**Kick-off memo: low-profile transport robot**

Our warehouse customers want to move racks, conveyor tops and lift tables between stations without fork trucks in the aisles. We need a low, self-driving, battery-powered robot that carries such a top module and charges itself. Plan for 300 a year.

**Size and load**
- Payload 200 kg. Empty mass at most 120 kg.
- At most 950 mm long, 850 mm wide and 320 mm high.
- The load's centre lies on the centreline, up to 250 mm above the deck. When driving it is within 70 mm of mid-length. At standstill, during transfer, it may be anywhere between the module's mounting points.
- A person may step on the deck (700 N) without lasting damage.

**Driving**
- 1.4 m/s on level floor; start at 0.5 m/s² up a 3% ramp, either way.
- Brake at 1.3 m/s² on the level, fully loaded.
- Cross 10 mm door sills from rest.
- Six hours per charge, 48 V system.
- Dry, dusty indoor floors.

**Safety**
- Detect a person's leg 200 mm above the floor all round, and stop. Personnel protection to ISO 3691-4.

**Fixed interfaces**
- Top modules: four M12 screws, 430 mm lengthwise by 480 mm across; 24 V at 3 A, CAN and a two-channel stop circuit.
- Charging dock: two sprung contacts side by side, 61 mm between centres, 211 mm above the floor, 50 N each, 15 A. A coded strip on the dock's floor tongue stands 20 to 27 mm high.

**Service**
- A drive unit must come out with the top module in place.

We have our own machine shop, paint line, fabrication and electronics assembly. Regional suppliers cast, forge, mould, form, extrude and print.

The designer's answer:

Axes: x runs aft, y across, z up from the floor, with the origin between the drive wheels.

**1. What the floor and the load ask**

I plan on 100 kg empty, so 300 kg moves. Starting up the ramp with 2% rolling drag takes 300 × (0.5 + 0.29 + 0.20) = 297 N. Braking takes 300 × 1.3 = 390 N. With a grip of 0.6 the tyres need 650 N on them, loaded. The empty robot must still stand firmly on its other wheels.

**2. Six wheels that all bear**

Two drive wheels in the middle, 560 mm apart, turn the robot on the spot. Four casters carry the corners. Six wheels on a rigid frame would leave the drive wheels hanging over a dip.

Sprung drive units are the usual cure. Less their own weight of about 150 N, their springs must still push 500 N over a 10 mm dip. At 15 N/mm each that makes 800 N on the level and 1,100 N on a 10 mm rise. The rest of the empty robot weighs only 85 × 9.81 = 830 N, so it lifts off its casters.

I use load-sharing rockers instead. Each carries a drive wheel at one end and a rear caster at the other. The frame rests on the two rocker pivots and the front casters, so tyre load grows with payload:
- Forward, with the casters trailing: (248/408) × (152/312) = 30% of the 2,750 N of frame and load. With about 130 N of the drive units' weight that is 940 N.
- Reverse: (312/472) × (88/248) = 23%, or about 775 N in all.

The pivot's place decides when the frame tips back. At x = 160 mm, 200 kg over the rear posts gives 200 × (215 − 160) = 11,000 kg·mm, against 80 × 160 = 12,800 from the frame. Further forward it would soon tip; further aft the tyres would lose grip.

Rubber stops allow 3° each way. The tyre moves 160 × tan 3° = 8.4 mm, and 11 mm against the plane of the casters, which covers a 10 mm sill.

**3. A drive that fits beside the battery**

Between the battery wall (y = 124.5) and the gearbox flange (y = 244) there is 119 mm. The motor with brake and encoder is 121 mm long before any gearbox, so an in-line drive does not fit. A right-angle 15:1 planetary gearbox turns the motor lengthwise. Tilted up 22.5°, the motor passes over the rocker's pivot tube, which a level one would hit.

- Torque: 297 N × 0.075 m / 2 = 11 N·m needed per wheel; 1.27 × 15 × 0.9 = 17 N·m rated, 43 N·m peak.
- Speed: 3,000/15 = 200 rpm on a 150 mm wheel, 1.57 m/s.
- Bearings: the gearbox output takes 2.4 kN radially; a tyre bears about 0.47 kN with the load centred and 0.7 kN with it over the rear posts.
- Wheel joint: seven M5 screws at about 6 kN hold 7 × 6,000 × 0.12 × 0.01575 = 79 N·m by friction. A dowel only clocks the wheel.

The rocker arm is 9.53 mm steel. It turns on two plain bushes round a 20 mm shoulder screw, held at both ends.

**4. A frame built round the battery**

A 48 V, 30 Ah pack (1.44 kWh) lies low in the middle and allows an average draw of 240 W for six hours. Two cross walls and two battery walls of 3.04 mm steel box it in on a 4.76 mm base plate. A casting would need patterns and heavy machining for 300 a year. Laser-cut plates with tabs in slots locate themselves for welding.

Four turned posts on 7.94 mm seats pass through the deck and end 0.5 mm above the top cover, so the module bears on steel. The 4.76 mm aluminium deck plate carries people, covers, scanners, buttons, sockets and antennas, but not the module.

**5. Seeing under the deck**

Two safety scanners hang upside down at diagonal corners and look through a slot between the lower covers and the top cover. Scanners on all four corners would take the places of the stop buttons and add cabling. The neck behind the rear slot lies level with the rear scanner's axis, so that scanner sees along the whole rear face. The tower round the charging plates shades a wedge at the front. A depth camera and a low lidar watch part of it, but they are not safety devices.

**6. Charging without live plates in the aisle**

Two copper plates at the front meet the dock. A contactor and a blocking diode keep them dead elsewhere. A coded sensor under the nose reads the dock's strip before the safety controller allows the close-range scanner field. The plates and a rear socket for a cable charger land on the battery side of the isolator, and the loads on the other, so a cable still charges the robot when it is switched off.

**7. Skins for 300 a year**

The five outer covers are thermoformed ABS. Injection moulds of that size suit far larger numbers, and folded sheet cannot follow the bowed sides. Forming asks for draft, rounded edges and an even wall of 3 mm (4 mm on top). Openings are routed afterwards.

**Making**
- Frame, brackets and rockers: laser-cut S235, folded where needed; weldments and larger brackets powder coated, small brackets zinc plated.
- Pivot bosses: turned, then bored after welding in line with the side walls, because welding moves them.
- Trays, wheel guards, deck plate, hatch: laser-cut aluminium.
- Posts, pivot tubes, hubs: turned. Tyres: TPU moulded onto grooved hubs.
- Charging block: milled copper and phenolic laminate, turned copper pillars.
- Lidar surround: injection moulded. Light diffusers: laser-cut acrylic, bent hot. Rear soffit: laser-cut ABS. Rubber and foam pads: cut from sheet. Interface board: FR4, etched and populated.
- Bought: motors, gearboxes, casters, bushes, battery, scanners, controllers, switches, contactors.

**Cables**

Looms are tied to two rails beside the battery, the cross walls and the rear soffit, and pass the walls in grommets. Motor cables arch over the motors to follow the rockers. Nothing is tied to the deck plate; it parts at plugs.

**Assembly**
1. Press in clinch nuts, tab and weld the frame, posts last; bore the pivot bosses; coat.
2. Build each rocker with gearbox, motor and wheel on the bench. Slide it in from the side, then fit side wall and pivot screw.
3. Bolt on casters, equipped trays, tail beam, charging block and port panel.
4. Lower in the battery and clamp it; lay the looms with it unplugged.
5. Fit deck plate, rear cover, scanners, front and side covers.
6. Plug in the battery; close hatch and top cover.

For service, a drive unit comes out sideways once the frame is propped, its cables are unplugged at the controllers, and side cover, rear cover, rear caster, side wall and the magnet bracket outboard of the pivot are off. The side wall has to pass two cover hangers under the deck plate, so these come off first. Their screws lie under the top cover.

**Check against the brief**

Five changes asked for below are not yet in the model that follows: the third scanner, softer rear stops, more section at the rocker's weld, side access to the drive units and a 4 A fuse for the deck's power socket. They hold up its release, and so do the scanner fields until the braking test has set them.
- Volume of 300 a year: met by the processes chosen.
- Size: met, 850 × 761 × 287 mm of the 950 × 850 × 320 mm allowed.
- Mass: met on estimate, 100 kg against 120 kg; to be weighed.
- Payload of 200 kg: met at standstill by the tipping sum above. Driving with the centre 70 mm aft and 250 mm up, the frame stays down to about 3 m/s², more than the tyres can transmit.
- Speed: met, 1.57 m/s where 1.4 m/s is asked.
- Ramp start: met at a grip of 0.6; with the load centred it needs a grip of 0.32 forward and about 0.4 in reverse. With the load 70 mm forward I estimate up to 0.45. Whether dust leaves that much isn't shown; the grip has to be measured there.
- Braking: to be tested. At a grip of 0.6 I expect about 1.5 m/s² with the load centred, but barely 1.3 m/s² with it 70 mm forward. Dust may leave less, and down the 3% ramp the slope takes off another 0.29 m/s². So I set the scanner fields to cover the longest stop measured on dust, on the level and down that ramp, which may cost speed in narrow aisles. That doesn't replace the 1.3 m/s² asked for: if a level stop on dust falls short of it, the tyres need a compound with more grip.
- 10 mm sill from rest: missed. The front casters need 0.75 × 1,080 = 810 N. Pushing 64 mm below the pivots takes 500 × 64/312 = 103 N off the tyres, so they give only 0.6 × 837 = 500 N. Forward with the load centred, 5 mm needs 0.48 × 1,080 = 520 N and just misses too. From 5 mm up, in reverse as well and all the more with the load well forward, it needs a run-up. Would the buyer accept ramp strips at sills where the robot may halt? On a 10 mm sill I estimate 195 MPa at the end of the rocker's butt weld, so that weld fills its whole groove, from the root gap up. Yield lies only 235/195 = 1.2 times higher, too little for daily sills, so the joint also needs more section, sized for fatigue.
- Six hours: to be tested; the pack allows an average of 240 W.
- Dry, dusty floors: steel is coated and gearboxes are sealed; to be tested.
- Leg detection all round: missed in the front wedge. ISO 3691-4 is to be assessed with that gap in view. A third safety scanner at the front left corner must close it; the stop button there has to move.
- Step on the deck: estimated at about 120 MPa at a front corner of the deck plate and 150 MPa in the battery hatch; to be tested. On the rear edge of an empty robot, a person tilts the frame onto its stops. So may a jolt with 200 kg over the rear posts, where the tipping sum leaves 12,800/11,000 = 1.16. Softer rear stops that touch from level on must let the tail down gently; what grip they cost in a dip has to be worked out.
- Module interface: met for M12 on 430 × 480 mm, CAN and stop circuit. 24 V at 3 A stays open: the power socket's 3 A fuse might not hold a steady 3 A, so it must give way to one of 4 A, which 3 A loads to 75%. The socket's AWG20 wires and their plug contacts bear 5 A, the relay contact 6 A. The module's underside must clear the sockets and the rear pad of the top cover, which stands 6.5 mm above the posts.
- Dock: met, plates at ±30.5 mm and 211 mm high. The contacts push with 2 × 50 = 100 N, and the empty robot's braked tyres hold 0.6 × 360 = 216 N. The 15 A pass a 20 A fuse and a contactor and diode for 50 A. The strip passes 8 to 15 mm under the sensor, which has a range of 20 mm. At its full 27 mm it leaves only 3 mm under the front cover's edge, so the dock's floor must be level.
- Drive unit out with the module on: missed. The side wall is blocked by the cover hangers, whose screws need the top cover, and so the module, off. The rear cover, which stands in the rocker's way, comes off only after its scanner, and the motor's plugs lie under the deck plate. Battery and fuses need the top cover off too. I accept that for a low, central pack; for the drive unit, hangers, scanner and plugs should all be within reach from the side.

design.py (build123d, millimetres) builds the pieces and their assembly, and ends with product, the parts list, where each made piece names the folder of its shop programs. Its other words: bodies: what moves as one, the first standing still; joins: how the copies of a body hold; joints: a tree, each at 0 in the pose drawn; stops: copies that meet at the end of a range; couples: gears, screws, belts and cables; rolls: how it runs on the floor; order: each copy with the way it comes from, and how far; show: about six seconds of the product at work; along: threaded on before the wire is fixed; carries: the load of its use; yearly: how many are made in a year; spec: the ratings, loads, sizes and flows of such a product; drives: what moves each axis; tools: tool points with their payload; unit: two parts of one bought reducer or screw; harnesses: wires and cables with their ends, holds and runs, cut to length. Part 1 of 4:

FILE: design.py
"""Low-profile warehouse transport robot for 200 kg: two drive wheels on load-sharing rockers, four casters, a welded frame under five formed covers.

+x is the rear, -y the robot's left; the origin lies on the floor between the drive wheels.
"""
import functools
import math

from build123d import *


# ---- Top cover
DECK_Z, SKIRT_Z, TOP_WALL, DECK_EDGE_R = 280, 212, 4, 6
# Half outlines from front to rear: corners, with a point on each arc between them (None: straight)
DECK_LINE = [(-372, 110), (-379, 204), (-400, 292), None, (-339, 358), None, (-273, 358), None, (-237, 340), (0, 332),
             (237, 340), None, (273, 358), None, (342, 358), None, (405, 292), (424, 0)]
SKIRT_LINE = [(-377, 110), (-387, 204), (-411, 299), None, (-345, 370), None, (-271, 370), None, (-233, 353), (0, 346),
              (233, 353), None, (271, 370), None, (347, 370), None, (413, 301), (432, 0)]
DECK_CORNER_R, WAIST_R = 10, 40
HOOD_X, HOOD_W, HOOD_Z, HOOD_R = -403, 178, 270, 13
PAD_X, PAD_BOW, PAD_W, PAD_H, PAD_BACK = (332, 417), 10, 164, 7, 12
POST_X, POST_Y, DECK_HOLE, DECK_SINK = 215, 240, 26, 6.7
DECK_SCREWS = [(x, s * y) for x, y in ((-117, 240), (292, 153)) for s in (-1, 1)]
DECK_SOCKET_X, DECK_SOCKETS = -218, [(30, 25), (0, 19), (-30, 19)]  # y, hole in the cover
WINDOW_W, WINDOW_Z = 111, (162, 263)
SCANNER_AT, SCANNER_Z, SCANNER_W, SCANNER_H = (349, 311), 252, 102, 80
SCANNER_NOTCH, SCANNER_NOTCH_Z = (-60, 72), 257
STOP_AT, STOP_TURN, STOP_Z, ARCH_W = (368, 321), 43, 241, 50
TAIL_X, INLET_Y = 403, 105  # isolator and charger socket stand on the tail beam, behind the skirt's rim

# ---- Lower covers
WALL, DRAFT, SEAM_GAP, EDGE_R = 3, 3, 1, 5
FORM_FOOT, HEM_Z, LEDGE_Z, NECK_Z = -12, 32, 165, 211
FRONT_X, FRONT_R, REAR_X, REAR_R, CORNER_R = -401, 1000, 423, 930, 55
FLANK_X, FLANK_Y, FLANK_R = 45, 367, 2000  # the widest place, and the bow of the sides
END_LEDGE_X = 365  # where the end covers' drafted ledge passes LEDGE_Z
NECK_FRONT, NECK_CORNER_R = -367, 40
NECK_REAR = SCANNER_AT[0]  # the rear scanner looks along the whole rear face
NECK_X, NECK_Y, NECK_R = 70, 310, 1700
NECK_CHAMFER = 417  # from the middle, along the rear diagonals
CREASE_Z, CREASE_IN, TUCK = (85, 95), 4, 5  # the step in the sides, and the degrees by which they lean in under it
CREASE_FADE = (-215, -110)
FRONT_SEAM = [(-290, 250), (-290, 134), (-222, 92), (-232, 10)]
REAR_SEAM = [(291, 250), (291, 122), (238, 10)]
HEM = [(-409, 30), (-350, 45), (-295, 45), (-130, HEM_Z)]  # x, z: the lower edge rises toward the front corners
CHIN_X, CHIN_R, CHIN_Z = -414, 720, 33
CHEEKS = [(3, 167, 118, 139, 156), (6.5, 102, 132, 71, 157.5)]  # raised panels: height, half width up to the shoulder's z, half width at the top's z
CHEEK_BEVEL = 25
CAMERA_Z, CAMERA_W, CAMERA_H, CAMERA_X = 139, 90, 25, -395
RECESS_Z, RECESS_W, RECESS_H, RECESS_X = 77, 136, 54, -392
RECESS_FLARE, CAMERA_FLARE = (55, 14), 55  # degrees: across and upward; all round
LIGHT_Z, LIGHT_H, LIGHT_R, LIGHT_END, LIGHT_SIDE = 114, 18, 4.8, 58, (18, 21)  # the slot runs on past the corner: along the end, along the side (front, rear)
POCKET_Y, POCKET = -318, [(-310, 180), (-230, 119), (-84, 119), (-44, 180)]
PORT_X, PORT_PITCH, PORT_Z, PORT_HOLES = -220, 38, 142, (32, 32, 30, 32)
SIDE_SCREW_X, SIDE_SCREW_Z, COVER_HOLE = (-243, 280), 54, 5.5
NECK_SCREW_Z = 201  # the side and rear covers' upper screws are reached through the scan slot

# ---- Sheet gauges, and clearance holes by thread
THIN, SHEET, PLATE, HEAVY, BEND_R, PLATE_BEND_R = 2.28, 3.04, 4.76, 7.94, 3.2, 6.4
CLEAR, WIDE_CLEAR = {3: 3.4, 4: 4.5, 5: 5.5, 8: 9}, 6.6  # wide: for M5 screws into the weldment
CLINCH, CLINCH_BODY = {4: 5.4, 5: 6.4}, {4: 7.9, 5: 8.7}  # self-clinching nuts: hole and body
PANEL_HOLE, PANEL_KEY = 22.3, (3.2, 24.1)  # IEC 60947-5-1, with its key notch

# ---- Frame
BASE_Z, BASE_INSET = 35, 18
FLOOR = BASE_Z + PLATE
CROSS_X, CROSS_Y, CROSS_WAIST, CROSS_FLANGE = 190, 262, 240, (60, 208)  # inner face, half width at the ears and beside the rockers, span of each top flange
BAY_X = CROSS_X + SHEET  # where the end bays begin
ROOF_Z = 268  # underside of the deck plate
ROOF_TOP = ROOF_Z + PLATE
ROOF_LINE = [(-364, 150), (-389, 286), (-333, 345), (-275, 345), (-240, 322), (240, 322), (275, 345), (333, 345), (392, 283), (405, 235), (411, 60)]
ROOF_SCREWS = [(a * 207, b * y) for a in (-1, 1) for b in (-1, 1) for y in (80, 170)]
ROOF_PADS, ROOF_PAD = [(x, s * 265) for x in (-95, 95) for s in (-1, 1)], (150, 25, 3.2)
HAND_HOLES = [((-325, -251), (-215, 215)), ((222, 348), (-138, 218)), ((240, 324), (-248, -168))]  # over the two trays, and over the rear scanner's plugs
KEY_HOLE, TONGUE_W = 10, 18  # for a key on the screws that no hand hole shows; the tongue that carries a deck screw
HATCH, HATCH_SCREWS, HATCH_WINDOW = (396, 276), [(a * 192, b * 50) for a in (-1, 1) for b in (-1, 1)], 56
GROMMET_HOLE, LANE, DUCT = 32, (138, 234), (180, 206)  # y, z of the ways for lengthwise and motor cables
RAIL_Y, RAIL_Z, RAIL_TAB_Z = 212, (228, 266), 224  # the rails that carry the looms past the battery
CASTER_X, CASTER_Y, CASTER_H, CASTER_D, CASTER_W, TRAIL, CASTER_HOLES, CASTER_ROOM = 280, 200, 128, 100, 36, 32, (80, 60), 86
SEAT_X, SEAT_Y, SEAT_END, RIB_X, RIB_Y, RIB_WINDOW = 345, 92, 259, 335, 100, 40
SEAT_TOP = CASTER_H + HEAVY
TRAY_Z, POWER_Z, SHELF_Z = 150, 160, 150  # tops of the control tray, the power tray and the charge shelf
POST_SEAT_TOP = POWER_Z - THIN
POST_SEAT_Z, POST_SEAT_END, POST_SEAT_STEP, NUT_ROOM = POST_SEAT_TOP - HEAVY, (346, 268), (302, 138), 12  # the step and the holes clear the nuts under the power tray
SHELF_X, SHELF_Y = (-145, 8), 192
TAB_W, TAB_PLAY, TAB_SHORT = 20, 0.3, 0.5  # tabs in laser-cut slots set every plate, and end short of the far face
WALL_TAB_Y, BATTERY_TAB_X, UPRIGHT_TAB_Z, RIB_TAB_X, SEAT_TAB_Y, SHELF_TAB_X = 145, 150, 100, 300, (140, 215), (-120, -30)
SIDE_FLANGE, SIDE_TAB_Z, SIDE_WALL_SCREWS = (174, 214), 230, [(172, 184), (172, 204)]
SIDE_WALL_X, SIDE_WALL_Z = 202, (172, 188)  # half length; lower edge at the ends and over the wheel
OUTRIGGER = [(256, 244), (288, 250)]  # x, z: the lower edge of the arms that bear the deck plate's corners, over the scanners' plugs
SIDE_FOOT, SIDE_FOOT_SCREWS = (90, 134, 36), [(100, 288), (124, 288)]  # the foot's ends and its width
POST_D, POST_FOOT, POST_HEAD, POST_THREAD, POST_THREAD_DEPTH = 31.75, 16, 23, 12, 24
POST_TOP = DECK_Z + 0.5  # the top module bears on steel, clear of the cover
PROP_AT, PROP_D, PROP_THREAD = (337, 210), 12.7, 13  # two pillars inside the neck carry the tail beam, which bears the deck plate's rear edge
SOFFIT_Z, SOFFIT_FROM, SOFFIT_GAP = NECK_Z + 2, 292, 1.5  # the soffit roofs the scan slot from the rear scanner round the other rear corner
SOFFIT_TOP = SOFFIT_Z + WALL
TAIL_Y, TAIL_FLANGE, TAIL_EAR = 235, 26, (327, 190)  # half length, width of both flanges, inner corner of the ears on the pillars
TAIL_SCREWS, SOFFIT_SCREWS = ([(TAIL_X - 17, s * y) for s in (-1, 1) for y in ys] for ys in ((80, 220), (70, 220)))
BRACKET_W, BRACKET_FOOT, BRACKET_SCREW = 30, 30, 23
MAGNET_X, MAGNET, KEEPER = (-104, 150), (16, 4.5), (18, 1)  # diameter and height of the pot magnets and of the discs on the front and side covers
MAGNET_GAP = MAGNET[1] + KEEPER[1] + 0.1
HANGER_Z, HANGER_X, HANGER_Y = 192, 170, 150

WHEEL_D, WHEEL_W, TRACK, HUB_D = 150, 40, 560, 135
AXLE_Z, WHEEL_Y = WHEEL_D / 2, (TRACK - WHEEL_W) / 2
HUB_WEB, HUB_POCKET, HUB_BORE, HUB_WINDOWS = (3.5, 13.5), 118, 20, (78, 6, 22)  # windows: circle, count, diameter
HUB_GROOVES, HUB_GROOVE = (11, 29), (6, 1.5)  # the tyre is keyed into these and into the rim's knurl: width and depth
OUTPUT_D, OUTPUT_PCD = 40, 31.5  # ISO 9409-1-31.5
DOWEL_D, DOWEL_L = 4.77, 15.88  # ASME B18.8.2, 3/16 x 5/8 in: free in the flange's 5 H7 hole, so the pilot alone centres the wheel and the dowel only clocks it
DOWEL_HOLE, DOWEL_SINK = 4.74, 5.4  # its reamed seat in the hub, and the lead-in
GEAR_PILOT, GEAR_PCD, RATIO, EFFICIENCY = 64, 79, 15, 0.9
MOTOR_Y, MOTOR_TILT, MOTOR_FACE = 180, 22.5, 60
MOTOR_SIZE, MOTOR_PILOT, MOTOR_PCD, MOTOR_SHAFT = 60, 50, 70, 14  # the 60 mm servo flange
MOTOR_STACK, MOTOR_LEADS = (72, 100, 121), [(30, 40), (50, 40), (17, -10)]  # ends of stator, brake and encoder; place and lean of the power, encoder and speed outlets
MOTOR_NM, MOTOR_PEAK_NM, MOTOR_RPM = 1.27, 3.2, 3000
# Each rocker carries a drive wheel and a rear caster, and the frame rests on its pivot: the tyres bear about a third of the weight, whatever the payload.
# The pivot lies so far aft that the frame stands with the rated load anywhere between the posts, and at 4 m/s2 with it centred 300 above the deck.
PIVOT_X, PIVOT_Z, SWING = 160, 64, 3  # 3 degrees each way: a drive wheel rises or sinks 11 against the plane of the casters
CARRIER_T, CARRIER_BOSS, CARRIER_EYE = 9.53, 96, 44
PIVOT_D, PIVOT_L, PIVOT_THREAD, PIVOT_PLAY = 20, 120, (16, 22), 0.3  # shoulder screw ISO 7379; end play
BUSH_D, BUSH_L, BUSH_FLANGE = 23, 20, (30, 1.5)
TUBE_D, TUBE_NECK, BOSS_SPIGOT = 31.75, 30, 25
BOSS_PILOT = 8  # the shoulder's seat in the boss, reamed in line with the side wall's after welding
BOSS_Y = CROSS_Y + PLATE - PIVOT_L + BOSS_PILOT
TUBE_Y = BOSS_Y + PIVOT_PLAY / 2 + BUSH_FLANGE[1], CROSS_Y - PIVOT_PLAY / 2 - BUSH_FLANGE[1]
CASTER_PAD = 102, (158, 262)  # its length, and from where to where it lies across
PAD_NOSE = 27, (212, 226)  # the pad's nose is the flange of the arm's neck: its length, and its inner edge at root and tip, which lets the motor pass
CARRIER_NECK, ROOT_GAP = (216, 88, 40), 1  # x, z and radius of the arm's lower edge beside the caster wheel; root gap of the butt weld at the pad's front
BUMP, BUMP_X, BUMP_FLANGE = (26, 24, 6), (5, 276), (40, 36)  # rubber stops under the side wall's flange and under the post seat
BUMP_Z = SIDE_WALL_Z[0] - BUMP[2], POST_SEAT_Z - BUMP[2]
GUARD_R, GUARD_W, GUARD_Z = 81, 49, 38

# ---- Battery
BATTERY, MAT_T, BATTERY_WALL_Y = (350, 240, 150), 3, 121.5
BATTERY_TOP = FLOOR + MAT_T + BATTERY[2]
RETAINER_Z, RETAINER_W, RETAINER_L, RETAINER_PAD = BATTERY_TOP + 5.5, 110, 294, (60, 220, 8)  # the firm foam is squeezed 31%, to about 600 N
RETAINER_SCREWS = [(a * 32, b * 137) for a in (-1, 1) for b in (-1, 1)]
MAT, BUFFER, PAD_CORNER = (90, 220), (100, 160, CROSS_X - BATTERY[0] / 2), 4
BATTERY_PLUG, BATTERY_CAN = (122, 20, 205), (-130, -85, 200)  # both leads come from the side bays, and are laid back there to lift the pack

# ---- Electronics. Each unit: the middle of its foot, its size, and its screws about that middle.
TRAY_Y, TRAY_ENDS, TRAY_EAR = (212, 220), (325, 344), (88, 222)
UNITS = {"Computer": ((-266, 12, TRAY_Z), (108, 104, 46), [(a * 42, b * 58) for a in (-1, 1) for b in (-1, 1)]),
         "Safety controller": ((-272, -174, TRAY_Z), (96, 36, 45), [(-38, 24), (14, 24)]),
         "Motor controller": ((246, 0, POWER_Z), (84, 120, 46), [(a * 18, b * 66) for a in (-1, 1) for b in (-1, 1)]),
         "Router": ((313, -166, POWER_Z), (56, 70, 28), [(0, -41), (0, 41)]),
         "Return bar": ((328, -62, POWER_Z), (24, 84, 14), [(0, -48), (0, 48)]),
         "Fuse block": ((320, 158, POWER_Z), (44, 84, 18), [(-7, -49), (-7, 49)]),
         "Precharge relay": ((248, 187, POWER_Z), (36, 28, 20), [(0, -20), (0, 20)]),
         "Precharge resistor": ((278, 96, POWER_Z), (16, 28, 14), [(0, -20), (0, 20)]),
         "Blocking diode": ((-38, 168, SHELF_Z), (56, 30, 20), [(-34, 0), (34, 0)]),
         "Converter": ((-150, 178, FLOOR), (62, 72, 38), [(0, -42), (0, 42)]),
         "Dock sensor": ((-295, -20, FLOOR), (40, 40, 24), [(0, -26), (0, 26)]),
         "Sounder": ((-150, 290, FLOOR), (44, 44, 26), [(-28, 0), (28, 0)])}
SENSOR_NOSE = 30  # looks down through the base plate at the coded strip on the dock's floor tongue
CONTACTORS, CONTACTOR_SCREWS, CONTACTOR_H = [(319, 78, POWER_Z), (319, 22, POWER_Z), (-120, 162, SHELF_Z)], [(-17, -21), (17, 21)], 42
LUG_SEAT, LUG_T, NUT_H = 4, 1.5, 4.7  # a terminal's boss, its lug and its nut
BOARD_AT, BOARD, BOARD_HOLES, BOARD_STANDOFF = (-265, 152), (112, 96, 1.6), (102, 86), 10
BOARD_Z = TRAY_Z - THIN + BOARD_STANDOFF
BOARD_PLUGS = {"J1": "+24V GND", "J2": "+24V_AUX CHARGE CHARGE_ON +24V_AUX SOUND GND",  # the nets from pin 1 on
               "J3": "FIELD_OK STOP_OK LIGHT1 LIGHT3 LIGHT4 +24V_AUX +24V_AUX +24V_AUX +24V_SAFE +24V_DRIVE +24V_DRIVE +24V_DECK "
                     "CAN_H CAN_L CAN_H CAN_L CAN_H CAN_L GND GND GND GND GND GND",
               "J4": "+24V_PC CAN_H GND CAN_L", "J5": "+5V GND LIDAR_TX LIDAR_RX", "J6": "+24V_AUX LIGHT2"}
ANTENNAS, EARTH_STUD, EARTH_PAD = [(370, -46), (370, 46)], (-CROSS_X, 45, 240), (-110, 45)

# ---- Charging block, camera and low lidar
MAST_X, MAST_W, MAST_LEGS, MAST_SCREW = CAMERA_X + 25, 124, (71, 97), (-350, 84)  # the bracket behind them
MAST_HEAD, MAST_HEAD_SCREW = 60, 18  # its flange under the deck plate
CONTACT_X, CONTACT_Z, CONTACT, CONTACT_Y, CONTACT_STUDS = -397, 211, (43, 95, 12.7), 30.5, 50
CONTACT_THREAD = 7
PILLAR_D, PILLAR_PRESS, PILLAR_HEAD, CONE_WASHER = 10, 0.05, (14, 9), (11, 1.2)  # copper pillars lead the current from the plates to the lugs
INSULATOR, INSULATOR_RIB = (108, 100, MAST_X - CONTACT_X - CONTACT[2]), 10
INSULATOR_SCREWS = [(a * 7, b * 21) for a in (-1, 1) for b in (-1, 1)]
INSULATOR_SINKS = (6.5, 4.5), (14, 19.5)  # diameter and floor of the small counterbores and of the middle one: the small heads lie 6.8 from the plates
CAMERA_SCREWS, CAMERA_THREAD = 45, 4
LIDAR_X, LIDAR_Z, LIDAR_W, LIDAR_H, LIDAR_HEAD = -375, 54, 36, 45, 31
SILL_Z, VIEW_W, INSERT_X, INSERT_BOW = 72, 110, -400, 170
INSERT_WALL, INSERT_EAR, LIDAR_SCREW, LIDAR_FEET = 2.5, 80, (10, 86), [(-17, -25), (-17, 25)]
PORT_PANEL_Y, PORT_SCREWS = POCKET_Y + WALL + 1, [(-205, -298), (-105, -298)]
SCANNER_SCREWS, SCANNER_HANGS = [(24, 231), (5, 221)], [(-36, -32), (-36, 32)]
SCANNER_BRIDGE, SWITCH_HANGS = (-66, -20), [(-17, -16), (-17, 16)]
SCANNER_ROOM = 0.4  # beside each ear of the bent and coated bracket; the screws draw the ears in

# ---- Tie bridges, all on the frame: x, y, and the heading of the cables
SOFFIT_TIES = {name: (358, y, 90) for name, y in (("left", -85), ("middle", -20), ("coil", 45), ("right", 172), ("stop", 240))}
TRAY_TIE = (-305, -128, 50)
SEAT_TIES = (CASTER_X, 243, 90), (312, 243, 90)
RAIL_TIES = {"fore": (-90, 255), "middle": (0, 255), "aft": (90, 255), "low fore": (-65, 240), "low aft": (65, 240)}  # x and z
CROSS_TIES = {"left": (-24, 240), "right": (24, 240), "battery": (24, 218)}  # y and z, in the rear wall
WALL_TIE = (80, 174)  # x and z of those in the battery walls

X, Y, Z = Vector(1, 0, 0), Vector(0, 1, 0), Vector(0, 0, 1)
SIDES = (-1, 1)
CUT = Mode.SUBTRACT
FOOTED = (Align.CENTER, Align.CENTER, Align.MIN)


def sin(a):
    return math.sin(math.radians(a))


def cos(a):
    return math.cos(math.radians(a))


def tan(a):
    return math.tan(math.radians(a))


def heading(a):
    return Vector(cos(a), sin(a), 0)


def facing(at, way):
    """The place of a round part whose z points along way."""
    return Plane(origin=at, z_dir=way).location


def block(xs, ys, zs, mode=Mode.ADD):
    with Locations((sum(xs) / 2, sum(ys) / 2, sum(zs) / 2)):
        Box(*(abs(b - a) for a, b in (xs, ys, zs)), mode=mode)


def boss(starts, way, d, length, mode=Mode.ADD):
    with Locations(*(facing(p, way) for p in starts)):
        Cylinder(d / 2, length, align=FOOTED, mode=mode)


def holes(starts, way, d, depth):
    boss(starts, way, d, depth, CUT)


def outline(plane, points, r=0):
    """A polygon with corners of radius r; a third number gives a corner its own."""
    with BuildSketch(plane) as sketch:
        with BuildLine():
            Polyline(*(p[:2] for p in points), close=True)
        make_face()
        for p in points:
            if radius := p[2] if len(p) > 2 else r:
                fillet(sketch.vertices().sort_by_distance((*p[:2], 0))[0], radius)
    return sketch.sketch


def across(x):
    """The plane at x, with y and z as its coordinates."""
    return Plane.YZ.offset(x)


def along(y):
    """The plane at y, with x and z as its coordinates."""
    return Plane.XZ.offset(-y)


def edges_between(shape, first, second):
    """The edges of shape that lie on the surfaces of both solids."""
    skins = first.shell(), second.shell()
    box = first.bounding_box()
    near = lambda p: all(lo - 1 < v < hi + 1 for lo, v, hi in zip(box.min, p, box.max))
    return [e for e in shape.edges() if near(e @ 0.5) and all(s.distance_to(e @ 0.5) < 0.01 for s in skins)]


# ---- Covers. Each form is built twice: inset 0 is the outside, inset by the wall the inside, which is the forming tool's face.

SCANNER_PLACES = [Rot(0, 0, a) * Pos(-SCANNER_AT[0], SCANNER_AT[1], 0) * Rot(0, 0, 135) for a in (0, 180)]  # x looks outward
STOP_PLACES = [Rot(0, 0, a) * Pos(*STOP_AT, 0) * Rot(0, 0, STOP_TURN) for a in (180, 0)]
SWITCH_PLACES = [*STOP_PLACES, Pos(TAIL_X, 0, 0), Pos(TAIL_X, INLET_Y, 0)]
PORTS = [PORT_X + k * PORT_PITCH for k in range(4)]


def edge_radius(r, inset):
    """The radius of a formed edge at that depth, negative in a hollow; the wall is a little fuller round it."""
    return abs(r - 0.8 * inset)


def skirt_section(inset, z):
    """The skirt's outline at height z."""
    f = (DECK_Z - z) / (DECK_Z - SKIRT_Z)
    half = [a and (a[0] + f * (b[0] - a[0]), a[1] + f * (b[1] - a[1])) for a, b in zip(DECK_LINE, SKIRT_LINE)]
    ring = [p and (p[0], -p[1]) for p in half] + half[-2::-1] + [None]
    edges = [Edge.make_three_point_arc(a, via, b) if via else Edge.make_line(a, b) for a, via, b in zip(ring[::2], ring[1::2], ring[2::2] + ring[:1])]
    inward = lambda edge, t: Z.cross(edge % t)
    corners = [b @ 0 + (inward(a, 1) + inward(b, 0)) * (inset / (1 + inward(a, 1).dot(inward(b, 0)))) for a, b in zip(edges[-1:] + edges, edges)]
    with BuildSketch(Plane.XY.offset(z)) as section:
        with BuildLine():
            for edge, a, b in zip(edges, corners, corners[1:] + corners):
                Line(a, b) if edge.geom_type == GeomType.LINE else ThreePointArc(a, edge @ 0.5 + inward(edge, 0.5) * inset, b)
        make_face()
    return section.sketch


def pad_section(inset, z):
    slope = inset * math.sqrt(2) + z - DECK_Z
    half, front, rear = PAD_W / 2 - slope, PAD_X[0] + slope, PAD_X[1] - inset - (z - DECK_Z) * tan(PAD_BACK)
    with BuildSketch(Plane.XY.offset(z)) as section:
        with BuildLine():
            ThreePointArc((front, -half), (front - PAD_BOW, 0), (front, half))
            Polyline((front, half), (rear, half), (rear, -half), (front, -half))
        make_face()
        fillet(section.vertices(), 14 - slope)
    return section.sketch


@functools.cache
def top_form(inset):
    low = SKIRT_Z - 10 - inset
    with BuildPart() as hood:
        with BuildSketch(Plane.XY.offset(low)):
            grow = (SKIRT_Z - low) * tan(DRAFT) - inset
            with Locations((HOOD_X - grow, 0)):
                Rectangle(60, HOOD_W + 2 * grow, align=(Align.MIN, Align.CENTER))
        extrude(amount=HOOD_Z - inset - low, taper=DRAFT)
        fillet(hood.edges().filter_by(Axis.X).group_by(Axis.Z)[-1], HOOD_R - inset)
        fillet([e for e in hood.faces().sort_by(Axis.X)[0].edges() if e.center().Z > low + 1], edge_radius(EDGE_R + 1, inset))
    with BuildPart() as pad:
        loft([pad_section(inset, z - inset) for z in (DECK_Z - 2, DECK_Z + PAD_H)], ruled=True)
        fillet(pad.edges().group_by(Axis.Z)[-1], edge_radius(8, inset))
    with BuildPart() as form:
        loft([skirt_section(inset, z) for z in (low, DECK_Z - inset)], ruled=True)
        upright = lambda: [e for e in form.edges() if abs((e % 0.5).Z) > 0.8]
        fillet([e for e in upright() if abs(e.center().Y) > 250 and abs(e.center().X) > 255], edge_radius(DECK_CORNER_R, inset))
        fillet([e for e in upright() if abs(e.center().X) < 245], WAIST_R + inset)
        fillet(form.faces().sort_by(Axis.Z)[-1].edges(), edge_radius(DECK_EDGE_R, inset))
        add(hood.part)
        add(pad.part)
    return form.part


def notch(ys, top, r, flare):
    """A notch in the skirt, seen from outside, with its mouth rounded."""
    (a, b), low = ys, SKIRT_Z - 20
    return outline(Plane.YZ, [(a - flare - 8, low), (a - flare - 8, SKIRT_Z), (a, SKIRT_Z, flare), (a, top, r),
                              (b, top, r), (b, SKIRT_Z, flare), (b + flare + 8, SKIRT_Z), (b + flare + 8, low)])


def skirt_notches():
    """Each notch: its place, its outline, and from where to where it passes along the place's x."""
    arch = notch((-ARCH_W / 2, ARCH_W / 2), STOP_Z + ARCH_W / 2, ARCH_W / 2 - 0.5, 9)
    return [(Pos(HOOD_X, 0, 0) * Rot(0, 0, 180), notch((-WINDOW_W / 2, WINDOW_W / 2), WINDOW_Z[1], 5, 3), (-12, 5)),
            *((p, notch(SCANNER_NOTCH, SCANNER_NOTCH_Z, 9, 11), (-30, 46)) for p in SCANNER_PLACES),
            *((p, arch, (-12, 32)) for p in SWITCH_PLACES)]


def make_top_cover():
    with BuildPart() as cover:
        add(top_form(0))
        add(top_form(TOP_WALL), mode=CUT)
        split(bisect_by=Plane.XY.offset(SKIRT_Z))
        for place, shape, (start, end) in skirt_notches():
            extrude(place * Pos(start, 0, 0) * shape, end - start, dir=Plane(place).x_dir, mode=CUT)
        holes([(a * POST_X, b * POST_Y, DECK_Z) for a in SIDES for b in SIDES], -Z, DECK_HOLE, TOP_WALL)
        for y, d in DECK_SOCKETS:
            holes([(DECK_SOCKET_X, y, DECK_Z)], -Z, d, TOP_WALL)
        with Locations(*((x, y, DECK_Z) for x, y in DECK_SCREWS)):
            CounterSinkHole(CLEAR[3] / 2, DECK_SINK / 2, TOP_WALL, 90)
    return cover.part


def hull_section(inset, z):
    """The lower covers in plan: four arcs and their corners."""
    with BuildSketch(Plane.XY.offset(z)) as section:
        with Locations((FRONT_X + FRONT_R, 0)):
            Circle(FRONT_R - inset)
        with Locations(Pos(REAR_X - REAR_R, 0) * Rot(0, 0, 180)):
            Circle(REAR_R - inset, mode=Mode.INTERSECT)
        for s in SIDES:
            with Locations((FLANK_X, s * (FLANK_Y - FLANK_R))):
                Circle(FLANK_R - inset, mode=Mode.INTERSECT)
        fillet([v for v in section.vertices() if abs(v.Y) > 100], CORNER_R - inset)
    return section.sketch


def neck_section(inset, z):
    """The back wall of the scan slot in plan."""
    with BuildSketch(Plane.XY.offset(z)) as section:
        with Locations(((NECK_FRONT + NECK_REAR) / 2, 0)):
            Rectangle(NECK_REAR - NECK_FRONT - 2 * inset, 2 * FLANK_Y)
        for s in SIDES:
            with Locations((NECK_X, s * (NECK_Y - NECK_R))):
                Circle(NECK_R - inset, mode=Mode.INTERSECT)
        with PolarLocations(NECK_CHAMFER - inset + 100, 2, -45, 180):
            Rectangle(200, 400, mode=CUT)
        fillet(section.vertices(), NECK_CORNER_R - inset)
    return section.sketch


def tucked(z):
    """How far the wall under the crease stands in at height z."""
    return CREASE_IN + (CREASE_Z[0] - z) * tan(TUCK)


def flank_y(x, inset=0):
    return FLANK_Y - FLANK_R + math.sqrt((FLANK_R - inset) ** 2 - (x - FLANK_X) ** 2)


def hull(inset, pull, reach, creased):
    """Bumper, ledge and neck. The ledge has draft toward pull, and passes LEDGE_Z that far out."""
    ledge = Plane(origin=pull * reach + Z * (LEDGE_Z - inset), z_dir=Z * cos(DRAFT) + pull * sin(DRAFT))
    with BuildPart() as form:
        start = CREASE_Z[1] + inset / 5 if creased else FORM_FOOT
        extrude(hull_section(inset, start), NECK_Z + 10 - start, dir=Z)
        split(bisect_by=ledge, keep=Keep.BOTTOM)
        fillet(form.faces().filter_by(GeomType.PLANE).sort_by(Axis.Z)[-1].edges(), EDGE_R + 1 - inset)
        if creased:
            loft([hull_section(inset + tucked(0), 0), hull_section(inset + CREASE_IN, CREASE_Z[0] + inset / 5), hull_section(inset, start)], ruled=True)
        extrude(neck_section(inset, LEDGE_Z - 20), 110, dir=Z)
        fillet([e for f in form.faces() for w in f.inner_wires() for e in w.edges()], edge_radius(-2, inset))  # the blend at the neck's foot
    return form.part


def cheek(inset, height, half, shoulder, top_half, top_z):
    """A panel that stands proud of the front, with bevelled edges."""
    crest = FRONT_X - height + half ** 2 / (2 * FRONT_R)
    rise = (height + 0.3) / tan(CHEEK_BEVEL)
    with BuildPart() as panel:
        r, top = FRONT_R + height - inset, top_z - rise - inset * tan(CHEEK_BEVEL / 2)
        revolve(Pos(FRONT_X + FRONT_R, 0, 0) * Rot(0, 0, 165) * outline(Plane.XZ, [(r - 20, 0), (r, 0), (r, top, 12 - inset), (r - height - 0.3, top + rise), (r - 20, top + rise)]),
                Axis((FRONT_X + FRONT_R, 0, 0), Z), 30)
        for s in SIDES:
            corner = Vector(crest, s * half, shoulder)
            slant = (Vector(FRONT_X - height + top_half ** 2 / (2 * FRONT_R), s * top_half, top_z) - corner).normalized()
            for run in (Z, slant):
                aside = run.cross(X).normalized() * s
                lean = CHEEK_BEVEL + math.degrees(half / FRONT_R) * abs(aside.Y)
                normal = aside * sin(lean) + run.cross(aside) * s * cos(lean)
                split(bisect_by=Plane(origin=corner - normal * inset, z_dir=normal), keep=Keep.BOTTOM)
    return panel.part


def low_recess(inset):
    """The flared pocket round the low lidar."""
    with BuildPart() as pocket:
        for plane, half, flare, mode in ((Plane.XY, RECESS_W / 2 + 2, RECESS_FLARE[0], Mode.ADD), (Plane.XZ, RECESS_H / 2, RECESS_FLARE[1], Mode.INTERSECT)):
            wall = [(RECESS_X - depth, half + inset / cos(flare) + depth * tan(flare)) for depth in (-inset, 30)]
            extrude(Pos(0, 0, RECESS_Z) * outline(plane, wall + [(x, -y) for x, y in wall[::-1]]), 150, both=True, mode=mode)
        fillet([e for e in pocket.edges() if abs((e % 0).X) > 0.1], 6 + inset)
    return pocket.part


def camera_dimple(inset):
    with BuildPart() as pocket:
        for depth in (-inset, 8):
            grow = 2 * (1 + inset / cos(CAMERA_FLARE) + depth * tan(CAMERA_FLARE))
            with BuildSketch(across(CAMERA_X - 8 - depth)):
                with Locations((0, CAMERA_Z)):
                    SlotOverall(CAMERA_W + grow, CAMERA_H + grow)
        loft(ruled=True)
    return pocket.part


@functools.cache
def front_form(inset):
    with BuildPart() as form:
        add(hull(inset, -X, END_LEDGE_X, False))
        face, half = HOOD_X + 1 + inset, HOOD_W / 2 - 1 - inset
        extrude(outline(Plane.XY.offset(120), [(face, -half, EDGE_R + 1 - inset), (face, half, EDGE_R + 1 - inset),
                                               (face + 60, half + 60 * tan(DRAFT)), (face + 60, -half - 60 * tan(DRAFT))]), 120, dir=Z)  # the tower round the charging plates
        for sizes in CHEEKS:
            add(cheek(inset, *sizes))
        whole, recess = form.part, low_recess(inset)
        add(recess, mode=CUT)
        fillet(edges_between(form.part, recess, whole), EDGE_R - inset)
        with BuildPart():  # the lip along the lower edge
            r, top = CHIN_R - inset, CHIN_Z - inset * tan(17.5)
            revolve(Pos(CHIN_X + CHIN_R, 0, 0) * Rot(0, 0, 157) * outline(Plane.XZ, [(r - 14, 0), (r, 0), (r, top, 15 - inset), (r - 14, top + 20)]), Axis((CHIN_X + CHIN_R, 0, 0), Z), 46)
            add(low_recess(inset + 2), mode=CUT)
        add(camera_dimple(inset), mode=CUT)
    return form.part


@functools.cache
def rear_form(inset):
    return hull(inset, X, END_LEDGE_X, True)


@functools.cache
def side_form(inset, pocket):
    """The left side; the right one is its mirror image without the pocket."""
    with BuildPart() as scoop:  # what lies under the crease, fading out toward the front
        extrude(outline(Plane.XY.offset(FORM_FOOT), [(CREASE_FADE[0] - 40, -flank_y(CREASE_FADE[0], inset) - 3), (CREASE_FADE[0], -flank_y(CREASE_FADE[0], inset - 0.2)), (CREASE_FADE[1], -flank_y(CREASE_FADE[1], inset + 8)),
                                   (0, -340), (330, -300), (330, -400), (CREASE_FADE[0] - 40, -400)]), 130, dir=Z)
        r, lift = FLANK_R - inset, inset / 5
        revolve(Pos(FLANK_X, FLANK_R - FLANK_Y, 0) * Rot(0, 0, 255) * outline(Plane.XZ, [(r - tucked(FORM_FOOT), FORM_FOOT), (r - CREASE_IN, CREASE_Z[0] + lift), (r + CREASE_IN, 2 * CREASE_Z[1] - CREASE_Z[0] + lift), (r + CREASE_IN, FORM_FOOT)]),
                Axis((FLANK_X, FLANK_R - FLANK_Y, 0), Z), 30, mode=Mode.INTERSECT)
    with BuildPart() as form:
        add(hull(inset, -Y, FLANK_Y, False))
        block((-314, 314), (-400, -100), (FORM_FOOT, DECK_Z), Mode.INTERSECT)
        add(scoop.part, mode=CUT)
        if pocket:
            with BuildPart(mode=Mode.PRIVATE) as bay:
                with BuildSketch(along(POCKET_Y + inset)):
                    Polygon(*POCKET, (POCKET[-1][0], 200), (POCKET[0][0], 200), align=None)
                    if inset:
                        offset(amount=inset * (1 - sin(DRAFT)), kind=Kind.INTERSECTION)
                extrude(amount=70, taper=-DRAFT)
                fillet([e for e in bay.edges() if abs((e % 0.5).Y) > 0.9 and e.center().Z < PORT_Z], 10 + inset)
                fillet(bay.faces().sort_by(Axis.Y)[-1].edges().filter_by(lambda e: e.center().Z < LEDGE_Z), edge_radius(-2, inset))
            whole = form.part
            add(bay.part, mode=CUT)
            fillet(edges_between(form.part, bay.part, whole), edge_radius(EDGE_R - 1, inset))
    return form.part


def seam_side(seam, shift, far):
    """What lies between a seam, moved by shift, and x = far, seen from the side."""
    line = [(x + shift, z, 14 * (0 < k < len(seam) - 1)) for k, (x, z) in enumerate(seam)]
    return outline(Plane.XZ, [*line, (far, seam[-1][1]), (far, seam[0][1])])


def corner_arc(end):
    """The right corner at that end (-1 front, 1 rear): its centre, and the headings from there at which the end and the side begin."""
    arc = max((e for e in hull_section(0, 0).edges() if abs(e.radius - CORNER_R) < 0.1), key=lambda e: end * e.center().X + e.center().Y)
    ends = sorted((arc @ 0 - arc.arc_center, arc @ 1 - arc.arc_center), key=lambda v: v.Y)
    return arc.arc_center, *(math.degrees(math.atan2(v.Y, v.X)) for v in ends)


def light_tips(end):
    """Where the right-hand slot at that end stops: its y on the end, its x on the side."""
    centre, first, last = corner_arc(end)
    return ((centre + heading(first) * CORNER_R + heading(first - end * 90) * LIGHT_END).Y,
            (centre + heading(last) * CORNER_R + heading(last + end * 90) * LIGHT_SIDE[end > 0]).X)


def light_slots(end):
    """The slots round both corners at that end."""
    y, x = light_tips(end)
    band = lambda plane, a, b: outline(plane, [(a, LIGHT_Z - LIGHT_H / 2), (b, LIGHT_Z - LIGHT_H / 2), (b, LIGHT_Z + LIGHT_H / 2), (a, LIGHT_Z + LIGHT_H / 2)], LIGHT_R)
    with BuildPart(mode=Mode.PRIVATE) as slots:
        for s in SIDES:
            extrude(band(Plane.YZ, s * y, s * 400), 440, dir=X * end)
        extrude(band(Plane.XZ, x, end * 450), 390, both=True, mode=Mode.INTERSECT)
    return slots.part


def front_openings():
    with BuildSketch(across(-420)) as openings:
        with Locations((0, sum(WINDOW_Z) / 2)):
            RectangleRounded(WINDOW_W, WINDOW_Z[1] - WINDOW_Z[0], 5)
        with Locations((0, CAMERA_Z)):
            SlotOverall(CAMERA_W + 3, CAMERA_H + 3)
        with Locations((0, RECESS_Z)):
            RectangleRounded(RECESS_W + 1, RECESS_H + 1, 7)
    return openings.sketch


def hem():
    """What is trimmed from under the front and side covers, seen from the side."""
    return outline(Plane.XZ, [(-430, -5), (-430, HEM[0][1]), *HEM, (320, HEM_Z), (320, -5)])


def make_front_cover():
    with BuildPart() as cover:
        add(front_form(0))
        split(bisect_by=Plane.XY.offset(NECK_Z), keep=Keep.BOTTOM)
        extrude(seam_side(FRONT_SEAM, 0, -450), 400, both=True, mode=Mode.INTERSECT)
        extrude(hem(), 400, both=True, mode=CUT)
        add(front_form(WALL), mode=CUT)
        extrude(front_openings(), 45, dir=X, mode=CUT)
        add(light_slots(-1), mode=CUT)
        with Locations(*SIDE_SCREWS[:2]):
            Cylinder(COVER_HOLE / 2, 4 * WALL, mode=CUT)
    return cover.part


def make_rear_cover():
    with BuildPart() as cover:
        add(rear_form(0))
        block((0, 450), (-400, 400), (HEM_Z, NECK_Z), Mode.INTERSECT)
        extrude(seam_side(REAR_SEAM, 0, 450), 400, both=True, mode=Mode.INTERSECT)
        add(rear_form(WALL), mode=CUT)
        add(light_slots(1), mode=CUT)
        with Locations(*SIDE_SCREWS[2:], *NECK_SCREWS[4:]):
            Cylinder(COVER_HOLE / 2, 4 * WALL, mode=CUT)
    return cover.part


def side_cover(pocket):
    with BuildPart() as cover:
        add(side_form(0, pocket))
        block((-300, 300), (-400, -200), (HEM_Z, NECK_Z), Mode.INTERSECT)
        extrude(seam_side(FRONT_SEAM, SEAM_GAP, -450), 400, both=True, mode=CUT)
        extrude(seam_side(REAR_SEAM, -SEAM_GAP, 450), 400, both=True, mode=CUT)
        extrude(hem(), 400, both=True, mode=CUT)
        add(side_form(WALL, pocket), mode=CUT)
        with Locations(*NECK_SCREWS[:2]):
            Cylinder(COVER_HOLE / 2, 4 * WALL, mode=CUT)
        if pocket:
            for x, d in zip(PORTS, PORT_HOLES):
                holes([(x, POCKET_Y - 3, PORT_Z)], Y, d, WALL + 6)
    return cover.part


def make_left_cover():
    return side_cover(True)


def make_right_cover():
    with BuildPart() as cover:
        add(side_cover(False).mirror(Plane.XZ))
    return cover.part


# ---- Places of what hangs on the frame

def flank_place(x, side, lean, gap=0.1):
    """On the base plate, that gap inside a cover, x looking outward."""
    inset = WALL + gap + (tucked(FLOOR) if lean else 0)
    y = flank_y(x, inset)
    return Plane(origin=(x, side * y, FLOOR), x_dir=(x - FLANK_X, side * (y - FLANK_Y + FLANK_R), 0), z_dir=Z).location


def neck_place(x, side):
    """Under the deck plate against the inside of a side cover's neck."""
    far = math.sqrt((NECK_R - WALL - 0.1) ** 2 - (x - NECK_X) ** 2)
    return Plane(origin=(x, side * (far + NECK_Y - NECK_R), ROOF_Z), x_dir=(x - NECK_X, side * far, 0), z_dir=Z).location


def upright_screw(lean, out=0):
    """On a cover bracket's upright, that far outside it."""
    return Rot(0, lean, 0) * Pos(out, 0, SIDE_SCREW_Z - FLOOR) * Rot(0, 90, 0)


def spots(places, offsets):
    return [(p * Pos(*o)).position for p in places for o in offsets]


def plan(points):
    return [tuple(p)[:2] for p in points]


CORNERS = [(a, b) for a in SIDES for b in SIDES]
CASTERS = [Pos(a * CASTER_X, b * CASTER_Y, 0) for a, b in CORNERS]
CASTER_BOLTS = [(a * CASTER_HOLES[0] / 2, b * CASTER_HOLES[1] / 2) for a, b in CORNERS]
PIVOTS = [facing((PIVOT_X, 0, PIVOT_Z), Y * s) for s in SIDES]  # z outward
AXLES = [Plane(origin=(0, 0, AXLE_Z), x_dir=(cos(MOTOR_TILT), 0, sin(MOTOR_TILT)), z_dir=Y * s).location for s in SIDES]  # z outward, x toward the motor
MOTORS = [Pos(0, s * MOTOR_Y, AXLE_Z) * Rot(0, -MOTOR_TILT, 0) * Plane(origin=(MOTOR_FACE, 0, 0), x_dir=Z, z_dir=X).location for s in SIDES]  # z toward the tail
GEAR_FLANGE_Y = WHEEL_Y - 16
CARRIER_Y, GUARD_Y = GEAR_FLANGE_Y + CARRIER_T / 2, GEAR_FLANGE_Y + CARRIER_T
GEAR_BOLTS = [heading(45 * k) * GEAR_PCD / 2 for k in range(8)]
WHEEL_DOWEL, *WHEEL_BOLTS = [heading(45 * k) * OUTPUT_PCD / 2 for k in range(8)]
MOTOR_BOLTS = [heading(45 + 90 * k) * MOTOR_PCD / 2 for k in range(4)]
FRONT_BRACKETS = [flank_place(SIDE_SCREW_X[0], s, 0) for s in SIDES]
COVER_BRACKETS = [flank_place(SIDE_SCREW_X[1], s, TUCK) for s in SIDES] + [flank_place(x, s, TUCK, MAGNET_GAP) for s in SIDES for x in MAGNET_X]
SIDE_SCREWS = [p * upright_screw(0, WALL + 0.1) for p in FRONT_BRACKETS] + [p * upright_screw(TUCK, WALL + 0.1) for p in COVER_BRACKETS[:2]]
NECK_SEATS = [neck_place(a * HANGER_X, s) for s, a in CORNERS] + [Pos(NECK_REAR - WALL - 0.1, s * HANGER_Y, ROOF_Z) for s in SIDES]
HANGERS = (NECK_SEATS[:4] + [p * Pos(-THIN, 0, 0) * Rot(0, 0, 180) for p in NECK_SEATS[4:]]  # the rear ones turn their feet away from the hand hole
           + [Pos(NECK_FRONT + WALL + MAGNET_GAP, s * HANGER_Y, ROOF_Z) * Rot(0, 0, 180) for s in SIDES])
HANGER_NUT = Pos(0, 0, NECK_SCREW_Z - ROOF_Z) * Rot(0, 90, 0)
NECK_SCREWS = [p * HANGER_NUT * Pos(0, 0, WALL + 0.1) for p in NECK_SEATS]
MAGNETS = [p * upright_screw(TUCK) for p in COVER_BRACKETS[2:]] + [p * HANGER_NUT for p in HANGERS[6:]]
UNDER_SCREWS = PORT_SCREWS + plan(spots(FRONT_BRACKETS + COVER_BRACKETS, [(-BRACKET_SCREW, 0)]))
SIDE_FEET = [(x, s * y) for s in SIDES for x, y in SIDE_FOOT_SCREWS]
HANGER_SCREWS = plan(spots(HANGERS, [(-BRACKET_SCREW, 0)]))
GROMMETS = [(a * (CROSS_X + SHEET / 2), s * y, z) for a, s in CORNERS for y, z in (LANE, DUCT)]
PROPS = [(PROP_AT[0], s * PROP_AT[1]) for s in SIDES]
UNIT_SCREWS = [p for at, _, screws in UNITS.values() for p in spots([Pos(at)], screws)] + spots(map(Pos, CONTACTORS), CONTACTOR_SCREWS)
TRAY_SCREWS = [[p for p in UNIT_SCREWS if p.X * end > CROSS_X and p.Z >= TRAY_Z] for end in SIDES]
FLOOR_SCREWS = [p for p in UNIT_SCREWS if p.Z < SHELF_Z]
SHELF_SCREWS = [p for p in UNIT_SCREWS if abs(p.X) < CROSS_X and p.Z >= SHELF_Z]
BAY_SCREWS = FLOOR_SCREWS + SHELF_SCREWS
BOARD_SCREWS = [(BOARD_AT[0] + a * BOARD_HOLES[0] / 2, BOARD_AT[1] + b * BOARD_HOLES[1] / 2) for a, b in CORNERS]
CHARGER = Plane(origin=(MAST_X, 0, CONTACT_Z), x_dir=-Y, z_dir=-X).location  # on the bracket's face, z forward, y up
LIDAR_BACK = LIDAR_X + LIDAR_W / 2
LIDAR_BRACKET, LIDAR_SOCKET = Pos(LIDAR_BACK, 0, FLOOR) * Rot(0, 0, 180), (LIDAR_BACK, 0, LIDAR_Z + 8)
LIDAR_SCREWS = [Vector(LIDAR_BACK, s * LIDAR_SCREW[0], LIDAR_SCREW[1]) for s in SIDES]
STUDS = [(a * CONTACT_Y, b * CONTACT_STUDS / 2) for a, b in CORNERS]
MAST_FEET, MAST_HANGS = ([(MAST_SCREW[0], s * y) for s in SIDES] for y in (MAST_SCREW[1], MAST_HEAD_SCREW))
KEY_HOLES = [p for p in plan(TRAY_SCREWS[0]) + BOARD_SCREWS if p[0] > HAND_HOLES[0][0][1]]


# ---- Sheet metal. A hole at a thread's own diameter is tapped.

def pierce(points, d):
    with Locations(*points):
        Circle(d / 2, mode=CUT)

def flange(root, way, up, width, height, t, angle=90, radius=BEND_R):
    """Folds a flange toward up from the edge of a plate that runs out along way. root: the edge's middle, inside the bend; height: outside."""
    straight = height - (radius + t) * tan(angle / 2)
    arc = lambda r, a: Vector(r * sin(a), radius - r * cos(a))
    with BuildSketch(Plane(origin=root, x_dir=way, z_dir=way.cross(up)), mode=Mode.PRIVATE) as section:
        with BuildLine():
            for r in (radius, radius + t):
                ThreePointArc(arc(r, 0), arc(r, angle / 2), arc(r, angle))
            inner, outer = arc(radius, angle), arc(radius + t, angle)
            Polyline(inner, inner + heading(angle) * straight, outer + heading(angle) * straight, outer)
            Line((0, 0), (0, -t))
        make_face()
    extrude(section.sketch, width / 2, both=True)


def tie_slots(places, t):
    """Pairs of slots, each with a bridge between them for a cable tie."""
    width = math.ceil(t + 0.1)
    with BuildSketch(mode=Mode.PRIVATE) as slots:
        with Locations(*(Pos(x, y) * Rot(0, 0, turn) for x, y, turn in places)):
            with GridLocations(1, 2 * width + 1, 1, 2):
                SlotCenterToCenter(5, width)
    return slots.sketch


def tie_bridges(places, z, t):
    extrude(Pos(0, 0, z) * tie_slots(places, t), t, mode=CUT)


def tab_slots(middles, t, turn=0):
    """Slots for the tabs of a plate that is t thick; they lie along the sketch's x unless turned."""
    with Locations(*middles):
        Rectangle(TAB_W + TAB_PLAY, t + TAB_PLAY, rotation=turn, mode=CUT)


def tabs(roots, t, turn=0):
    """Tabs on an edge, for the slots in a plate that is t thick."""
    with Locations(*roots):
        Rectangle(TAB_W, 2 * (t - TAB_SHORT), rotation=turn)


def panel_holes(starts):
    """Keyed holes for 22 mm panel parts, through an upright at x = 0."""
    holes(starts, -X, PANEL_HOLE, SHEET)
    with Locations(*starts):
        Box(2 * SHEET, PANEL_KEY[0], PANEL_KEY[1] - PANEL_HOLE / 2, align=FOOTED, mode=CUT)


def make_base_plate():
    with BuildPart() as plate:
        with BuildSketch(Plane.XY.offset(BASE_Z)):
            add(hull_section(BASE_INSET, 0))
            for a, b in CORNERS:
                more = 3 * (a > 0)  # the rear casters swing with their rockers
                with Locations((a * (CASTER_X + 100 + more), b * CASTER_Y)):
                    SlotCenterToCenter(200, 2 * (CASTER_ROOM + more), mode=CUT)
            with Locations(*((SIDE_SCREW_X[0] - 22, s * (CASTER_Y + CASTER_ROOM)) for s in SIDES)):  # behind the raised front corners
                Rectangle(100, 100, align=(Align.MAX, Align.CENTER), mode=CUT)
            with PolarLocations(GUARD_Y + 57, 2, 90):  # wheels and rockers come out to the side
                RectangleRounded(120, 2 * GUARD_R + 8, 6, mode=CUT)
            with PolarLocations(204, 2, 90):  # under the gearboxes
                RectangleRounded(124, CARRIER_BOSS, 10, mode=CUT)
            tab_slots([(a * (CROSS_X + SHEET / 2), b * WALL_TAB_Y) for a, b in CORNERS], SHEET, 90)
            tab_slots([(a * BATTERY_TAB_X, b * (BATTERY_WALL_Y + SHEET / 2)) for a, b in CORNERS], SHEET)
            tab_slots([(a * RIB_TAB_X, b * (RIB_Y + PLATE / 2)) for a, b in CORNERS], PLATE)
            pierce(UNDER_SCREWS + MAST_FEET, CLEAR[5])
            pierce(SIDE_FEET, 5)
            pierce(plan(FLOOR_SCREWS + spots([LIDAR_BRACKET], LIDAR_FEET)), 4)
            pierce([UNITS["Dock sensor"][0][:2]], SENSOR_NOSE + 4)
            with Locations(UNITS["Sounder"][0][:2]):
                with PolarLocations(11, 6):
                    Circle(2.75, mode=CUT)
        extrude(amount=PLATE)
    return plate.part


def make_cross_wall():
    """The rear one; the front one is turned half round."""
    turn, (inner, outer), (low, high) = BEND_R + SHEET, CROSS_FLANGE, SIDE_FLANGE
    root, tip, tab = CROSS_Y - turn, CROSS_Y + PLATE - TAB_SHORT, (SIDE_TAB_Z - TAB_W / 2, SIDE_TAB_Z + TAB_W / 2)
    half = [(CROSS_WAIST, FLOOR), (CROSS_WAIST, low, 14), (root, low), (root, high), (root - 6, high, 2), (root - 6, tab[0], 2), (tip, tab[0], 1), (tip, tab[1], 1),
            (outer, tab[1], 6), (outer, ROOF_Z - turn), (inner, ROOF_Z - turn), (inner, ROOF_Z - turn - 6, 3)]
    with BuildPart() as wall:
        with BuildSketch(across(CROSS_X)):
            add(outline(Plane.XY, half + [(-p[0], *p[1:]) for p in half[::-1]]))
            for s in SIDES:
                tabs([(s * WALL_TAB_Y, FLOOR)], PLATE)
                tab_slots([(s * (BATTERY_WALL_Y + SHEET / 2), UPRIGHT_TAB_Z)], SHEET, 90)
                tab_slots([(s * (RIB_Y + PLATE / 2), UPRIGHT_TAB_Z)], PLATE, 90)
                tab_slots([(s * y, z + HEAVY / 2) for y in SEAT_TAB_Y for z in (CASTER_H, POST_SEAT_Z)], HEAVY)
                tab_slots([(s * RAIL_Y, RAIL_TAB_Z)], SHEET, 90)
            add(tie_slots([(y, z, 0) for y, z in CROSS_TIES.values()], SHEET), mode=CUT)
        extrude(amount=SHEET)
        for s in SIDES:
            flange((BAY_X, s * (inner + outer) / 2, ROOF_Z - turn), Z, X, outer - inner, 26, SHEET)
            flange((CROSS_X, s * root, (low + high) / 2), Y * s, -X, high - low, 34, SHEET)
            holes([(x, s * CROSS_Y, z) for x, z in SIDE_WALL_SCREWS], Y * -s, CLINCH[5], SHEET)
        holes([(CROSS_X, y, z) for x, y, z in GROMMETS if x > 0], X, GROMMET_HOLE, SHEET)
        holes([(CROSS_X, s * TRAY_EAR[0], TRAY_EAR[1]) for s in SIDES] + [(CROSS_X, -EARTH_STUD[1], EARTH_STUD[2])], X, CLINCH[5], SHEET)
        holes([(x, y, ROOF_Z) for x, y in ROOF_SCREWS if x > 0], -Z, CLINCH[5], SHEET)
        holes([(-x, -y, ROOF_Z) for x, y in BOARD_SCREWS[2:]], -Z, KEY_HOLE, SHEET)
    return wall.part


def make_battery_wall():
    top = RETAINER_Z - BEND_R - SHEET
    with BuildPart() as wall:
        with BuildSketch(along(BATTERY_WALL_Y + SHEET)):
            with Locations((0, FLOOR)):
                Rectangle(2 * CROSS_X, top - 6 - FLOOR, align=FOOTED[1:])
                Rectangle(RETAINER_W, top - FLOOR, align=FOOTED[1:])
            tabs([(s * BATTERY_TAB_X, FLOOR) for s in SIDES], PLATE)
            tabs([(s * CROSS_X, UPRIGHT_TAB_Z) for s in SIDES], SHEET, 90)
            tab_slots([(x, SHELF_Z - PLATE / 2) for x in SHELF_TAB_X], PLATE)
            pierce([(s * PIVOT_X, PIVOT_Z) for s in SIDES], BOSS_SPIGOT + TAB_PLAY)
            add(tie_slots([(s * WALL_TIE[0], WALL_TIE[1], 0) for s in SIDES], SHEET), mode=CUT)
        extrude(amount=SHEET)
        flange((0, BATTERY_WALL_Y + SHEET, top), Z, Y, RETAINER_W, 24, SHEET)
        holes([(x, y, RETAINER_Z) for x, y in RETAINER_SCREWS if y > 0], -Z, CLINCH[5], SHEET)
    return wall.part


def make_loom_rail():
    (low, top), foot = RAIL_Z, RAIL_TAB_Z - TAB_W / 2
    half = [(CROSS_X - 36, low, 10), (CROSS_X - 16, foot, 10), (CROSS_X, foot), (CROSS_X, low + 10), (CROSS_X - 40, top, 10)]
    with BuildPart() as rail:
        with BuildSketch(along(SHEET / 2)):
            add(outline(Plane.XY, half + [(-p[0], *p[1:]) for p in half[::-1]]))
            tabs([(s * CROSS_X, RAIL_TAB_Z) for s in SIDES], SHEET, 90)
            add(tie_slots([(x, z, 0) for x, z in RAIL_TIES.values()], SHEET), mode=CUT)
        extrude(amount=SHEET)
    return rail.part


def make_charge_shelf():
    wall = BATTERY_WALL_Y + SHEET
    with BuildPart() as shelf:
        with BuildSketch(Plane.XY.offset(SHELF_Z - PLATE)):
            add(outline(Plane.XY, [(SHELF_X[0], wall), (SHELF_X[1], wall), (SHELF_X[1], SHELF_Y, 6), (SHELF_X[0], SHELF_Y, 20)]))
            tabs([(x, wall) for x in SHELF_TAB_X], SHEET)
            pierce(plan(SHELF_SCREWS), 4)
        extrude(amount=PLATE)
    return shelf.part


def seat_plate(rim, tie, *bores):
    with BuildPart() as seat:
        with BuildSketch():
            add(outline(Plane.XY, rim))
            tabs([(BAY_X, y) for y in SEAT_TAB_Y], SHEET, 90)
            pierce([(POST_X, POST_Y)], POST_FOOT + 0.3)
            for points, d in bores:
                pierce(points, d)
        extrude(amount=HEAVY / 2, both=True)
        tie_bridges([tie], -HEAVY / 2, HEAVY)
    return seat.part


def make_caster_seat():
    return seat_plate([(BAY_X, SEAT_Y), (SEAT_X, SEAT_Y, 6), (SEAT_X, SEAT_END, 25), (BAY_X, SEAT_END, 6)], SEAT_TIES[0], (plan(spots(CASTERS[3:], CASTER_BOLTS)), 8))


def make_post_seat():
    """Carries a rear post, a tail pillar and the power tray over the rocker."""
    (x, y), (step_x, step_y) = POST_SEAT_END, POST_SEAT_STEP
    nuts = sorted({(p.X, abs(p.Y)) for p in TRAY_SCREWS[1] if abs(p.Y) > (SEAT_Y if p.X < step_x else step_y)})
    return seat_plate([(BAY_X, SEAT_Y), (step_x, SEAT_Y, 6), (step_x, step_y, 10), (x, step_y + 20, 10), (x, y, 25), (BAY_X, y, 10)], SEAT_TIES[1], (nuts, NUT_ROOM), ([PROP_AT], WIDE_CLEAR))


def rib_plate(rim, window):
    with BuildPart() as rib:
        with BuildSketch(along(PLATE / 2)):
            add(outline(Plane.XY, [(BAY_X, FLOOR), (RIB_X, FLOOR), *rim]))
            with Locations((sum(window) / 2, (FLOOR + CASTER_H) / 2)):
                SlotOverall(window[1] - window[0], RIB_WINDOW, mode=CUT)
            tabs([(RIB_TAB_X, FLOOR)], PLATE)
            tabs([(BAY_X, UPRIGHT_TAB_Z)], SHEET, 90)
        extrude(amount=PLATE)
    return rib.part


def make_seat_rib():
    return rib_plate([(RIB_X, CASTER_H), (BAY_X, CASTER_H)], (219, 309))


def make_post_rib():
    return rib_plate([(RIB_X, FLOOR + 20, 6), (POST_SEAT_STEP[0] - 4, POST_SEAT_Z), (BAY_X, POST_SEAT_Z)], (219, 295))
